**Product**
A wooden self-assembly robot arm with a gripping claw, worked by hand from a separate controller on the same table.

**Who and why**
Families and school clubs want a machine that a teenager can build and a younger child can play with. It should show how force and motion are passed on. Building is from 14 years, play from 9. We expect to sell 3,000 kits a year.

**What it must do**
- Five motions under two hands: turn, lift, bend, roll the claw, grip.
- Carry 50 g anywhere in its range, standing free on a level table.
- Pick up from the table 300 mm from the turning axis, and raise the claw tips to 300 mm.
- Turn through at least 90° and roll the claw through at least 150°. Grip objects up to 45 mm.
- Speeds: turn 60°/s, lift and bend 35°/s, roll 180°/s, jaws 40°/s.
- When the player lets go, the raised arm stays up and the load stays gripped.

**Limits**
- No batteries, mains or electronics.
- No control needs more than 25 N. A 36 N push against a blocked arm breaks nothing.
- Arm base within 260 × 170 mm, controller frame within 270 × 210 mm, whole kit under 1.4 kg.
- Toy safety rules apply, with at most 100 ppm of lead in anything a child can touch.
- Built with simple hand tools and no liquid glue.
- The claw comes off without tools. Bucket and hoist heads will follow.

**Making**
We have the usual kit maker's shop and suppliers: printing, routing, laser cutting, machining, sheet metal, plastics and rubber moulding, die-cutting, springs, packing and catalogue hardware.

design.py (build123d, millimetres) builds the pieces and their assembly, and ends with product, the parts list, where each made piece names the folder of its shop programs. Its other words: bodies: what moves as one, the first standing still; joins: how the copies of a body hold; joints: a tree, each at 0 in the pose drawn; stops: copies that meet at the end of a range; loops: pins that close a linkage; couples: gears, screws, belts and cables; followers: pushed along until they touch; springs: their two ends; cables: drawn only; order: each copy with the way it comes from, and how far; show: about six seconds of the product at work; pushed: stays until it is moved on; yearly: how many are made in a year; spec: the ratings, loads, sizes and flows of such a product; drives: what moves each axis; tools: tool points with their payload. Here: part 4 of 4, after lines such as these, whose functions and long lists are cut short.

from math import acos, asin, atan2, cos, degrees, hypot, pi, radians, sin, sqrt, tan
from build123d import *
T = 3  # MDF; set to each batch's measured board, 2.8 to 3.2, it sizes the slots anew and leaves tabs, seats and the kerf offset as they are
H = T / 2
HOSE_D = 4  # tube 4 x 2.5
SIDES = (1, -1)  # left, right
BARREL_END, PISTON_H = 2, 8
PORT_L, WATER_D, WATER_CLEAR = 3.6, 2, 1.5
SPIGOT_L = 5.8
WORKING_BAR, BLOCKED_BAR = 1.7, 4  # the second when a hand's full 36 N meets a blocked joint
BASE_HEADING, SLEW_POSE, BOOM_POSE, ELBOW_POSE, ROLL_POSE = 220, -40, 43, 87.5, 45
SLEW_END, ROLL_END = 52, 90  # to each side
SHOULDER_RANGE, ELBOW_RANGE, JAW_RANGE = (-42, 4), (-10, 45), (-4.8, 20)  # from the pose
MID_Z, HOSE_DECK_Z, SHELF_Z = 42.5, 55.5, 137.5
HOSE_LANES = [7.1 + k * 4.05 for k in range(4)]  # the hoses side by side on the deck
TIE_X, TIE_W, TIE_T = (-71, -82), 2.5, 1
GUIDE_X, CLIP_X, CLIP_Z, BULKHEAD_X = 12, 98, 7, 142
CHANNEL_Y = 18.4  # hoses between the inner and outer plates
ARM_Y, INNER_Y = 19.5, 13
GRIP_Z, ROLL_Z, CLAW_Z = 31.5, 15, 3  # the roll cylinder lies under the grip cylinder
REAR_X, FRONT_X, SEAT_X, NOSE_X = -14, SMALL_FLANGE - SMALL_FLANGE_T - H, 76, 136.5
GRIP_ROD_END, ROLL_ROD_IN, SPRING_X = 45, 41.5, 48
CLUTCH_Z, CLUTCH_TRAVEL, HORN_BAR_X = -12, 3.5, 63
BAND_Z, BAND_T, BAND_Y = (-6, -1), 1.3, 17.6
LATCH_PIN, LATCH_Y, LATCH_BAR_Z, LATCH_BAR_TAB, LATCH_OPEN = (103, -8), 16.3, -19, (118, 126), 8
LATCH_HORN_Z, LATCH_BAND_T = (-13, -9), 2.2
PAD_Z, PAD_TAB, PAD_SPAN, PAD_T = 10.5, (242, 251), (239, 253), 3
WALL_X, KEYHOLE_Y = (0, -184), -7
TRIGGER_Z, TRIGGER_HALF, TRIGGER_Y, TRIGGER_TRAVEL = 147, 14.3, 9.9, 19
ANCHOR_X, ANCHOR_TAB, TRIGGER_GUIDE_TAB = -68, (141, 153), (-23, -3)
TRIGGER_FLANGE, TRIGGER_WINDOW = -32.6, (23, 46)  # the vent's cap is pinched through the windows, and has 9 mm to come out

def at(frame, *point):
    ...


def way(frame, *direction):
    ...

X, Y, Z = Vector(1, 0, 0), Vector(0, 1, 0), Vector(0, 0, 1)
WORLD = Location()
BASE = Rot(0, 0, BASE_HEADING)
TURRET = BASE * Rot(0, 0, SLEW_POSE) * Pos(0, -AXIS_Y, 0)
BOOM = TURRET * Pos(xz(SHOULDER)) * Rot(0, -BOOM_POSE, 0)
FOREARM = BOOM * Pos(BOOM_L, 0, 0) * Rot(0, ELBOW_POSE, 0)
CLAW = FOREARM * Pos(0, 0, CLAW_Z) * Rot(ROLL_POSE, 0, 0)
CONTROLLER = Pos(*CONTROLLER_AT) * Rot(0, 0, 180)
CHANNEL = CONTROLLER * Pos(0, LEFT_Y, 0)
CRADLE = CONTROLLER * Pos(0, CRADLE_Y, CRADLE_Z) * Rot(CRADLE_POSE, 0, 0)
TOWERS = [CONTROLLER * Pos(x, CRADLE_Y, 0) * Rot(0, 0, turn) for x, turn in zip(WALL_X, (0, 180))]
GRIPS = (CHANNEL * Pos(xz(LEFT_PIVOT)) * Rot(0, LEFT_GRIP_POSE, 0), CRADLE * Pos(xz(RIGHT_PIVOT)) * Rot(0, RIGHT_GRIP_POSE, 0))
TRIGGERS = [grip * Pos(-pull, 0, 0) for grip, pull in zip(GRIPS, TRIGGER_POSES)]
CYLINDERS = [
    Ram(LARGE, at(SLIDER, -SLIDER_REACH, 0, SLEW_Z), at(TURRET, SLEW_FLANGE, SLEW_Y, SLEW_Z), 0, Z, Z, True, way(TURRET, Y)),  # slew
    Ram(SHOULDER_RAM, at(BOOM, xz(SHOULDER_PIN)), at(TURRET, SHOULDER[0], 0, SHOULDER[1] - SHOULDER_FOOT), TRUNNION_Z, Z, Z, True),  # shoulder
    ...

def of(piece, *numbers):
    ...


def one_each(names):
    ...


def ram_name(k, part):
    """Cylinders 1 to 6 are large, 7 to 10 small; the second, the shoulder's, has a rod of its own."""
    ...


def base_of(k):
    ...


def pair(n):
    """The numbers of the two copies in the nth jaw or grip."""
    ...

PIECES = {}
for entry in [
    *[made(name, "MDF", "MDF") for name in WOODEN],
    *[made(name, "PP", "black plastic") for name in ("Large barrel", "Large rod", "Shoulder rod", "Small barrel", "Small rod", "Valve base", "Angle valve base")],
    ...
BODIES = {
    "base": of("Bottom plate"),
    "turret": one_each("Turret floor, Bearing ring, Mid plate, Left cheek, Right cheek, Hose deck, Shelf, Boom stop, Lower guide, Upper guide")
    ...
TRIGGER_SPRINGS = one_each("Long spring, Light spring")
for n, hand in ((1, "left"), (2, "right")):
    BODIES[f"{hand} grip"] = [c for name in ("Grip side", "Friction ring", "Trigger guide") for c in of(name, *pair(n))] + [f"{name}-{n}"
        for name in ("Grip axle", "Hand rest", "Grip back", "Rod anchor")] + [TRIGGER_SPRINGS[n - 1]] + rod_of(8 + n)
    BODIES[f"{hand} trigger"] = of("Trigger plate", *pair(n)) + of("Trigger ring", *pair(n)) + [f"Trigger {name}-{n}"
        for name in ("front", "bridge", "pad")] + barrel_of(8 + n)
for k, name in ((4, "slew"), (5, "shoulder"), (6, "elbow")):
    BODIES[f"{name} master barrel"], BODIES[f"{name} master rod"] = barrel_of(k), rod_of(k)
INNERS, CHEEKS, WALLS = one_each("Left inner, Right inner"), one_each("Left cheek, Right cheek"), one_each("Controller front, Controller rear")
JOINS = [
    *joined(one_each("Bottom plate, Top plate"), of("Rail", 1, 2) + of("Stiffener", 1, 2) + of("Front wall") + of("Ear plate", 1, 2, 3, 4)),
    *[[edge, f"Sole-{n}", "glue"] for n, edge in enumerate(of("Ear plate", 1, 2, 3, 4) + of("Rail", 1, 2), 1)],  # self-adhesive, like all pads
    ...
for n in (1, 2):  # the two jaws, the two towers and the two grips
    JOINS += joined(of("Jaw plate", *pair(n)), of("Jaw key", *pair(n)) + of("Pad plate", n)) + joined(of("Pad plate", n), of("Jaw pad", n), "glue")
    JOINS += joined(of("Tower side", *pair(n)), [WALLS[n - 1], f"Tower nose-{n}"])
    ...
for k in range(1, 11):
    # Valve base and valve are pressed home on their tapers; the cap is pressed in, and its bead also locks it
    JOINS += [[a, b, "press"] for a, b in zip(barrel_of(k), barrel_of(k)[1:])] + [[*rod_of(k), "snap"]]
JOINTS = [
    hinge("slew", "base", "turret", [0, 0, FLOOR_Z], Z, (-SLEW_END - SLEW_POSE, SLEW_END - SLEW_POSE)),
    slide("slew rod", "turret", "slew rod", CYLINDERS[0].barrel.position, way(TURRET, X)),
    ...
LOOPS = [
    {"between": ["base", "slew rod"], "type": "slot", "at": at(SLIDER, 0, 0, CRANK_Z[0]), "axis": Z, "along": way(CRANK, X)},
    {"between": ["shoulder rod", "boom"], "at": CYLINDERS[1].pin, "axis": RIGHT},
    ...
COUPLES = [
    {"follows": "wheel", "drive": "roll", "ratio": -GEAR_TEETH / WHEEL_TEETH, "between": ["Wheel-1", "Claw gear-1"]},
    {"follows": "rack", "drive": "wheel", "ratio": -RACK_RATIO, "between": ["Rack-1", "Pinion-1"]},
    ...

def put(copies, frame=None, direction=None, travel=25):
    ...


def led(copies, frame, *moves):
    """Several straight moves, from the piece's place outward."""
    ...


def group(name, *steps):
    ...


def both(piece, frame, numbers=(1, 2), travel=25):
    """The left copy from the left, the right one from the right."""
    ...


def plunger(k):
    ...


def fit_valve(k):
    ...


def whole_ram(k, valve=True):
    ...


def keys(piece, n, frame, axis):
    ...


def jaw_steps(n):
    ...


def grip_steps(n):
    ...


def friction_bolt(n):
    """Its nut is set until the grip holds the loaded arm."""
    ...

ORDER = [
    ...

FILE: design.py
    group(
        "turret",
        put("Post-1"), put("Crank-1", TURRET, Z), put("Crank-2", TURRET, Z), put("Crank keeper-1", TURRET, Z), put("Lower guide-1", TURRET, -Z, 55),
        group("upper guide", put("Upper guide-1"), put("Post bush-1", TURRET, Z, 10)), put("@upper guide", TURRET, Z),
        put("Penny washer-2", TURRET, Z, 10), put("Shaft screw-2", TURRET, Z, 10),
        whole_ram(1), put("@cylinder 1", TURRET, -X, 60), put(of("Slew collar", 1, 2, 3), TURRET, -Z), put("Collar backing-1", TURRET, -Z),
        group("slider", put("Slider plate-1"), put("Slider pin-1", TURRET, Z, 10), *[put(f"Roller-{k}", TURRET, Z, 45) for k in (1, 2, 3, 4)]),
        put("@slider", TURRET, -Z, 50), put("Slider plate-2", TURRET, Z), put("Stay-2", TURRET, -Y),
        group("brackets", put("Shelf-1"), put("Shoulder bracket-2", TURRET, -Y), put("Boom stop-1", TURRET, Y, 10),
              group("shoulder barrel", put("Large barrel-2"), *fit_valve(2)),
              led("@shoulder barrel", TURRET, (0, 4, 0), (60, 0, 0)), put("Shoulder bracket-1", TURRET, Y)),
        put("@brackets", TURRET, Y, 60), put("Hose deck-1", TURRET, Y), put("Stay-1", TURRET, Y),
        group("mid plate", put("Mid plate-1"), put("Post sleeve-1", TURRET, -Z, 10)), put("@mid plate", TURRET, -Z, 45),
        put("Left cheek-1", TURRET, Y), put("Right cheek-1", TURRET, -Y),
        group("floor", put("Turret floor-1"), put("Bearing ring-1", TURRET, -Z), put(of("Short screw", 1, 2), TURRET, Z), put(of("Nut", 1, 2), TURRET, -Z)),
        put("@floor", TURRET, -Z, 40), {"put": of("Hose tie", 1, 2), "in_place": "tied"}),
    put("@turret", BASE, Z, 40),
    put("Penny washer-1", BASE, -Z, 10), put("Shaft screw-1", BASE, -Z, 10),
    group(
        "boom",
        whole_ram(3), put("@cylinder 3"), put(of("Elbow collar", 1, 2), BOOM, Z), put(of("Link lug", 1, 2), BOOM, Z),
        put("Barrel guide-1", BOOM, -Z), put("Barrel keeper-1", BOOM, Z),
        put("Boom inner-2", BOOM, -Y), put("Boom bulkhead-1", BOOM, Y, 50), plunger(2), put("@plunger 2", BOOM, Y, 35),
        put("Boom inner-1", BOOM, Y), put("Hose clip-1", BOOM, Z, 35), *both("Boom side", BOOM)),
    put("@boom", CYLINDERS[1].barrel, -Z, 110),
    put("Shoulder shaft-1", TURRET, Y, 65), put("Shaft washer-1", TURRET, -Y), put("Shaft screw-3", TURRET, -Y),
    group(
        "forearm",
        put("Front bulkhead-1"), whole_ram(7, valve=False), put("@cylinder 7", FOREARM, X, 60), whole_ram(8, valve=False),
        put("@cylinder 8", FOREARM, X, 90), put("Rear bulkhead-1", FOREARM, -X),
        *fit_valve(7), *fit_valve(8), put("Rack-1", FOREARM, -Z), put("Spring strip-1", FOREARM, Z),
        put("Short spring-1", FOREARM, X, 40),
        group("lever", put("Grip lever-1"), put("Lever pin-1", FOREARM, -Y, 10)), put("@lever", FOREARM, Y, 35),
        put("Push strip-1", FOREARM, -Y), put("Grip lever-2", FOREARM, -Y), put("Spring seat-1", FOREARM, X, 45),
        group("spindle", put("Spindle washer-1"), put(of("Spindle key", 1, 2), CLAW, -X, 35),
              group("nose", put("Nose plate-1"), put(one_each("Bearing inner ring, Bearing outer ring"), CLAW, X, 10), put("Spindle journal-1", CLAW, X, 10)),
              *[put(copy, CLAW, X, 35) for copy in ["@nose", *of("Spindle washer", 2, 3)]],
              put("Push pin-1", CLAW, X, 60),
              group("clutch", put("Clutch plate-1"), put(of("Clutch fork", 1, 2) + of("Horn bar"), FOREARM, Z), put("Claw gear-1", FOREARM, Z, 35)),
              put("@clutch", FOREARM, -X, 40), put("Push washer-1", CLAW, -X, 5), put("Push clip-1", CLAW, -Y, 8)),
        put("@spindle", FOREARM, -Z, 50),
        put("Right inner-1", FOREARM, -Y), put("Axle deck-1", FOREARM, Y, 35), put("Left inner-1", FOREARM, Y),
        group("wheel", put("Pinion-1"), put(of("Wheel dowel", 1, 2), FOREARM, Z, 10), put("Wheel-1", FOREARM, Z, 10), put("Wheel axle-1", FOREARM, Z),
              put("Round washer-1", FOREARM, -Z, 10), put("Round washer-2", FOREARM, Z, 10)),
        led("@wheel", FOREARM, (0, 0, 4), (4, 0, 0), (0, 0, 25)), led("Roof-1", FOREARM, (0, 0, 3.5), (8.5, 0, 0), (0, 0, 20)),
        put("Latch pin-1", FOREARM, Y, 40), put("Latch side-1", FOREARM, Y), put("Latch bar-1", FOREARM, -Y, 45),
        put("Latch side-2", FOREARM, -Y), *both("Forearm side", FOREARM),
        put(of("Head lug", 1, 2), FOREARM, Z), put(of("Nut", 3, 4), FOREARM, Z), *both("Short screw", FOREARM, (3, 4)),
        {"put": of("Clutch band", 1, 2) + of("Latch band"), "in_place": "wound"}),
    put("@forearm", BOOM, X, 50),
    put("Elbow shaft-1", BOOM, Y, 60), put("Shaft washer-2", BOOM, -Y), put("Shaft screw-4", BOOM, -Y), put("Link sleeve-1", BOOM, Y, 35),
    *[step for n in (1, 2) for step in (group(f"link {n}", put(f"Link-{n}"), put(f"Horn sleeve-{n}", BOOM, Y, 6)), put(f"@link {n}", BOOM, Z, 35))],
    put(of("Lock nut", 2, 3), FOREARM, -X, 35), *both("Horn screw", FOREARM), put("Link bolt-1", BOOM, Y, 45), put("Lock nut-1", BOOM, -Y),
    group(
        "claw",
        put("Pusher-1"), put("Nut-5", CLAW, Z, 10), put("Magnet-1", CLAW, -X), put("Magnet holder-1", CLAW, X, 35), put("Jaw bar-1", CLAW, Y),
        jaw_steps(1), put("@jaw 1", CLAW, Z), jaw_steps(2), put("@jaw 2", CLAW, -Z),
        put("Claw frame-2", CLAW, -Y), put("Claw cross-1", CLAW, Y, 35), put("Claw frame-1", CLAW, Y), put("Root disc-1", CLAW, -X)),
    put("@claw", CLAW, X),
    group(
        "controller",
        put("Controller floor-1"), put(of("Foot", 1, 2, 3, 4), CONTROLLER, -Z, 10), put("Cradle stop-1", CONTROLLER, Z),
        group("slew master", whole_ram(4), put("@cylinder 4"), put("Master bracket-1", CONTROLLER, X, 10)), put("@slew master", CONTROLLER, Z, 35),
        group("cradle", grip_steps(2), put("@grip 2"), put("Cradle side-2", CRADLE, -Y), put(of("Cradle arm") + of("Grip stop", 2), CRADLE, Y, 40),
              put("Cradle side-1", CRADLE, Y), *friction_bolt(2), put("Cradle front-1", CRADLE, X)),
        led("@cradle", CONTROLLER, (4, 0, 0), (0, 0, 70)), put("Cradle rear-1", CRADLE, -X),
        led("Controller deck-1", CONTROLLER, (0, 0, 3.2), (35, 0, 0), (0, 0, 15)),
        group("stub", *keys("Cradle key", 1, CRADLE, X)), *[put(copy, CRADLE, -X) for copy in ["@stub", *of("Cross washer", 1, 2)]],
        put(WALLS[1], CONTROLLER, -X), put(WALLS[0], CONTROLLER, X),
        *[put(copy, CRADLE, X) for copy in one_each("Cradle journal, Cap washer, Pivot cap")], put("Lock nut-4", CRADLE, Z), put("Cap screw-1", CRADLE, X),
        *[step for n, s in zip((1, 2), SIDES) for step in (
            group(f"tower {n}", put(f"Tower nose-{n}"), *both("Tower side", TOWERS[n - 1], pair(n))), put(f"@tower {n}", CONTROLLER, X * s))],
        group("channel", grip_steps(1), put("@grip 1"), put("Channel side-2", CHANNEL, -Y),
              put(of("Channel nose", 1, 2) + of("Grip stop"), CHANNEL, Y, 40), put("Channel side-1", CHANNEL, Y), *friction_bolt(1)),
        put("@channel", CONTROLLER, Z, 50)),
    put("@controller", WORLD, Z, 50),
]


# ---- hoses
def run(body, frame, *points):
    return [(body, at(frame, *point)) for point in points]


def body_of(copy):
    return next(name for name, copies in BODIES.items() if copy in copies)


def outlet(k):
    """The water's way out of a cylinder: piston, port, the spigot's root and its tip."""
    ram, barrel = CYLINDERS[k - 1], body_of(base_of(k))
    inside = [[body_of(ram_name(k, "piston")), at(ram.piston, 0, 0, PISTON_H), ram.axis], [barrel, ram.tee.position, ram.axis]]
    return inside + [[barrel, at(ram.port, 0, 0, z), way(ram.port, Z)] for z in (0, SPIGOT_L)]


def circuit(slave, master, *runs):
    """The hose from spigot to spigot, and the water in it from piston to piston."""
    first, last = outlet(slave), [[body, place, -heading] for body, place, heading in outlet(master)[::-1]]
    points = [point for part in runs for point in part]
    places = [first[-1][1], *[place for _, place in points], last[0][1]]
    between = [[*point, ((b - a).normalized() + (c - b).normalized()).normalized()] for point, a, b, c in zip(points, places, places[1:], places[2:])]
    through = first + between + last
    return [{"d": HOSE_D, "finish": "black rubber", "through": through[2:-2]}, {"d": WATER_CLEAR, "finish": "clear", "through": through}]


def along_boom(s):
    """Through the clip, over the shoulder shaft, and down between bracket and cheek."""
    return run("boom", BOOM, (CLIP_X, s * CHANNEL_Y, CLIP_Z), (55, s * CHANNEL_Y, CLIP_Z), (12, s * 18.6, 16),
               (-10, s * 21, 19)) + run("turret", TURRET, (-21, s * 21.5, 182), (-10, s * 21, 155), (1, s * 21.5, 132))


def over_deck(lane):
    return run("turret", TURRET, *[(x, HOSE_LANES[lane], HOSE_DECK_Z + H + HOSE_D / 2 + 0.15) for x in (TIE_X[0] + 5, *TIE_X, TIE_X[1] - 7)])


def keyhole(y, z):
    return run("base", CONTROLLER, (0, KEYHOLE_Y + y, z))


def up_grip(n, hand):
    """Up the back of the handle and in a loop over its head."""
    return run(f"{hand} grip", GRIPS[n - 1], (-15, 0, 76), (-17, 0, 100), (-42, 0, 117), (-78, 0, 133), (-83, 0, 167), (-52, 0, 191), (-4, 0, 191))


def slack(lane, *home):
    """Down from the turret's tail and in a loop on the table, long enough for the whole slew."""
    out = lane * (HOSE_D + 0.5)
    return run("base", WORLD, (110 + out / 4, 2.5 - out, 55), (133 + 0.7 * out, 11 - 0.8 * out, 41), (146 + out, 38, 24), (146 + out, 72, 7),
               (179, 104 - out, 3), (211 - out, 72, 3.4), *home)


HOSES = [
    *circuit(1, 4, run("base", WORLD, (158, 22, 56), (164, 44, 44), (159, 76, 26), (163, 110, 10), (191, 123, 3), (216, 100, 6), (207, 52, 19),
                       (196, 6, 27), (207, -28, 27)), keyhole(-2.6, 24),
             run("base", CONTROLLER, (-40, -9, 23), (-80, -6, 13), (-112, 14, 11), (-131, 26, 14))),
    *circuit(2, 5, run("turret", TURRET, (-22, 8, 93), (-42, 19.3, 74), (-55, 19.3, 63)), over_deck(3),
             slack(3, (183, 30, 3), (163, -6, 3), (176, -36, 5), (210, -47, 15)), keyhole(5.5, 17.5),
             run("base", CONTROLLER, (-9, 4.5, 16.5), (-12, 14.5, 14.5), (-6.5, 30.5, 11), (-4, 45.5, 9.5), (-8.5, 54.5, 10))),
    *circuit(3, 6, run("turret", TURRET, (-46, 3, 175), (-65, 8, 164), (-71, 8, 143), (-57, 7.3, 112), (-47, 7.3, 82), (-53, 7.3, 65)), over_deck(0),
             slack(0, (199, 30, 6), (187, -3, 13), (203, -29, 18)), keyhole(-5.5, 17.5),
             run("base", CONTROLLER, (-15, -20, 16), (-21, -40, 13), (-13, -60, 12))),
    *circuit(7, 9, run("boom", BOOM, (148, -5, 24), (122, -16, 11)), along_boom(-1),
             run("turret", TURRET, (5, -21, 115), (7, -11, 100), (-6, 2, 90), (-32, 9, 76), (-50, 11, 64)), over_deck(1),
             slack(1, (194, 31, 4), (178, -6, 6), (196, -35, 10)), keyhole(0, 17.5),
             run("base", CONTROLLER, (-45, -2, 17), (-85, 7, 22), (-108, 7.5, 35), (-124, 19, 60)),
             run("left grip", GRIPS[0], (-32, -17, 38), (-24, -3, 56)), up_grip(1, "left")),
    *circuit(8, 10, run("boom", BOOM, (189, 29.5, 29), (170, 30, 22), (146, 25.5, 14), (122, 19.3, 8.5)), along_boom(1),
             run("turret", TURRET, (1, 20, 110), (-13, 15.3, 90), (-38, 15.3, 73), (-53, 15.3, 63)), over_deck(2),
             slack(2, (187, 32, 13), (170, -4, 30), (189, -37, 33)), keyhole(2.6, 26),
             run("base", CONTROLLER, (-22, -5, 29), (-50, -7, 30), (-98, -7, 29), (-120, -8, 39), (-136, -24, 54)),
             run("right grip", GRIPS[1], (-29, 21, 48), (-23, 4, 58)), up_grip(2, "right")),
]

# 16 N of the hand on a grip, or up to 18 N on the left one, leave 20 N on a large slave rod, after the grip's friction rings and 2 N at each piston (1.5 N at a small one).
# A finger pulls 13 to 19 N on either trigger. The rubber pads close with 0.9 N each on a card and 1.4 N on a 12 mm block.
# A rating is what is left at the joint's shortest lever: lifting for shoulder and elbow, which gravity returns, and the weaker way
# for the others: suction for the slew, and their springs for roll and jaws. Shoulder, elbow and roll peak at 1.7 bar.
# Without the controller, the arm's mass centre stays 19 mm inside its soles, even with 50 g at full reach and full slew.
product = {
    "name": "Hydraulic robot arm kit with claw and two-grip controller",
    "yearly": 3000,
    "pieces": PIECES,
    "bodies": BODIES,
    "joins": JOINS,
    "joints": JOINTS,
    "loops": LOOPS,
    "couples": COUPLES,
    "followers": [{"joint": "claw gear", "between": ["Claw gear-1", "Clutch fork-1", "Clutch fork-2"], "pushed": True}],
    "stops": [
        *[{"joint": "clutch", "at": end, "between": ["Horn bar-1", "Left inner-1"]} for end in (0, CLUTCH_TRAVEL)],
        *[{"joint": "shoulder", "at": end, "between": ["Boom inner-1", "Boom stop-1"]} for end in SHOULDER_RANGE],
        {"joint": "elbow", "at": ELBOW_RANGE[0], "between": ["Grip side-3", "Grip stop-2"]},
        {"joint": "elbow", "at": ELBOW_RANGE[1], "between": ["Large piston-6", "Large barrel-6"]},
        {"joint": "slew", "at": -SLEW_END - SLEW_POSE, "between": ["Large piston-4", "Large barrel-4"]},
        {"joint": "slew", "at": SLEW_END - SLEW_POSE, "between": ["Cradle rear-1", "Cradle stop-1"]},
        {"joint": "roll", "at": -ROLL_END - ROLL_POSE, "between": ["Trigger plate-1", "Rod anchor-1"]},
        {"joint": "roll", "at": ROLL_END - ROLL_POSE, "between": ["Trigger plate-1", "Trigger guide-2"]},
        {"joint": "jaws", "at": JAW_RANGE[0], "between": of("Jaw pad", 1, 2)},
        {"joint": "jaws", "at": JAW_RANGE[1], "between": ["Push strip-1", "Left inner-1"]},
        {"joint": "latch", "at": 0, "between": ["Latch side-1", "Nose plate-1"]},
    ],
    "springs": [
        {"copy": "Short spring-1", "from": ["grip slide", at(FOREARM, SPRING_X, 0, GRIP_Z)], "to": ["forearm", at(FOREARM, SEAT_X - H, 0, GRIP_Z)]},
        *[{"copy": TRIGGER_SPRINGS[n - 1], "from": [f"{hand} grip", at(GRIPS[n - 1], ANCHOR_X + H, 0, TRIGGER_Z)],
           "to": [f"{hand} trigger", at(TRIGGERS[n - 1], TRIGGER_FLANGE, 0, TRIGGER_Z)]} for n, hand in ((1, "left"), (2, "right"))],
        *[{"copy": f"Clutch band-{n}", "from": ["forearm", at(FOREARM, FRONT_X - H, s * BAND_Y, sum(BAND_Z) / 2)],
           "to": ["clutch", at(FOREARM, HORN_BAR_X + H, s * BAND_Y, sum(BAND_Z) / 2)]} for n, s in zip((1, 2), SIDES)],
        {"copy": "Latch band-1", "from": ["forearm", at(FOREARM, NOSE_X + H, -ARM_Y - T, LATCH_HORN_Z[1])],
         "to": ["latch", at(FOREARM, LATCH_BAR_TAB[1] - 4, -ARM_Y - T, LATCH_BAR_Z - H)]},
    ],
    # Let go, the grips' friction rings hold shoulder and elbow through the water, and the springs return roll and jaws
    "drives": [
        {"joint": "slew", "by": ["Large barrel-1", "Large piston-1"], "rated": 0.21, "peak": 0.26, "speed": 60},
        {"joint": "shoulder", "by": ["Large barrel-2", "Large piston-2"], "rated": 0.73, "peak": 1.25, "speed": 35},
        {"joint": "elbow", "by": ["Large piston-3", "Large barrel-3"], "rated": 0.47, "peak": 0.8, "speed": 35},
        {"joint": "roll", "by": ["Small barrel-1", "Small piston-1"], "rated": 0.025, "peak": 0.13, "speed": 180},
        {"joint": "jaws", "by": ["Small barrel-2", "Small piston-2"], "rated": 0.12, "peak": 0.25, "speed": 40},
    ],
    "tools": [{"on": "Jaw pad-1", "at": at(CLAW, sum(PAD_SPAN) / 2, 0, 0), "payload_kg": 0.05}],
    # No supply but the player's hands: five closed circuits of water, each one tube of 4 x 2.5, good for 6 bar and worked at up to 1.7 bar.
    # Right grip sideways: large cylinders 4 to 1, slew. Left grip: 5 to 2, shoulder. Right grip fore and aft: 6 to 3, elbow.
    # Left trigger: small cylinders 3 to 1, roll. Right trigger: 4 to 2, jaws. Each cylinder has a vent valve for filling.
    "cables": HOSES,
    "order": ORDER,
    "show": [
        {"move": {"jaws": 20, "elbow": 10}, "seconds": 0.6},
        {"move": {"shoulder": -26, "roll": -45}, "seconds": 0.8},
        {"move": {"jaws": 0}, "seconds": 0.5},
        {"move": {"shoulder": 0, "elbow": 40}, "seconds": 0.9},
        {"move": {"slew": 70, "roll": -130}, "seconds": 1.2},
        {"move": {"shoulder": -22, "elbow": 12}, "seconds": 0.8},
        {"move": {"jaws": 20}, "seconds": 0.5},
        {"move": {"slew": 0, "shoulder": 0, "elbow": 0, "roll": 0, "jaws": 0}, "seconds": 1.2},
    ],
    "spec": {
        "use": "toy, played with from 9 years up and built from 14",
        "grams": 1270,
        "loads": [{"in": ram_name(k, "barrel"), "bar": BLOCKED_BAR} for k in range(1, 11)],
        "flows": [{"of": "water", "bar": WORKING_BAR, "in": at(ram.port, 0, 0, SPIGOT_L - 1), "out": at(ram.tee, 0, 0, -BARREL_END - 1), "bore": 1.5}
                  for ram in CYLINDERS],
    },
}
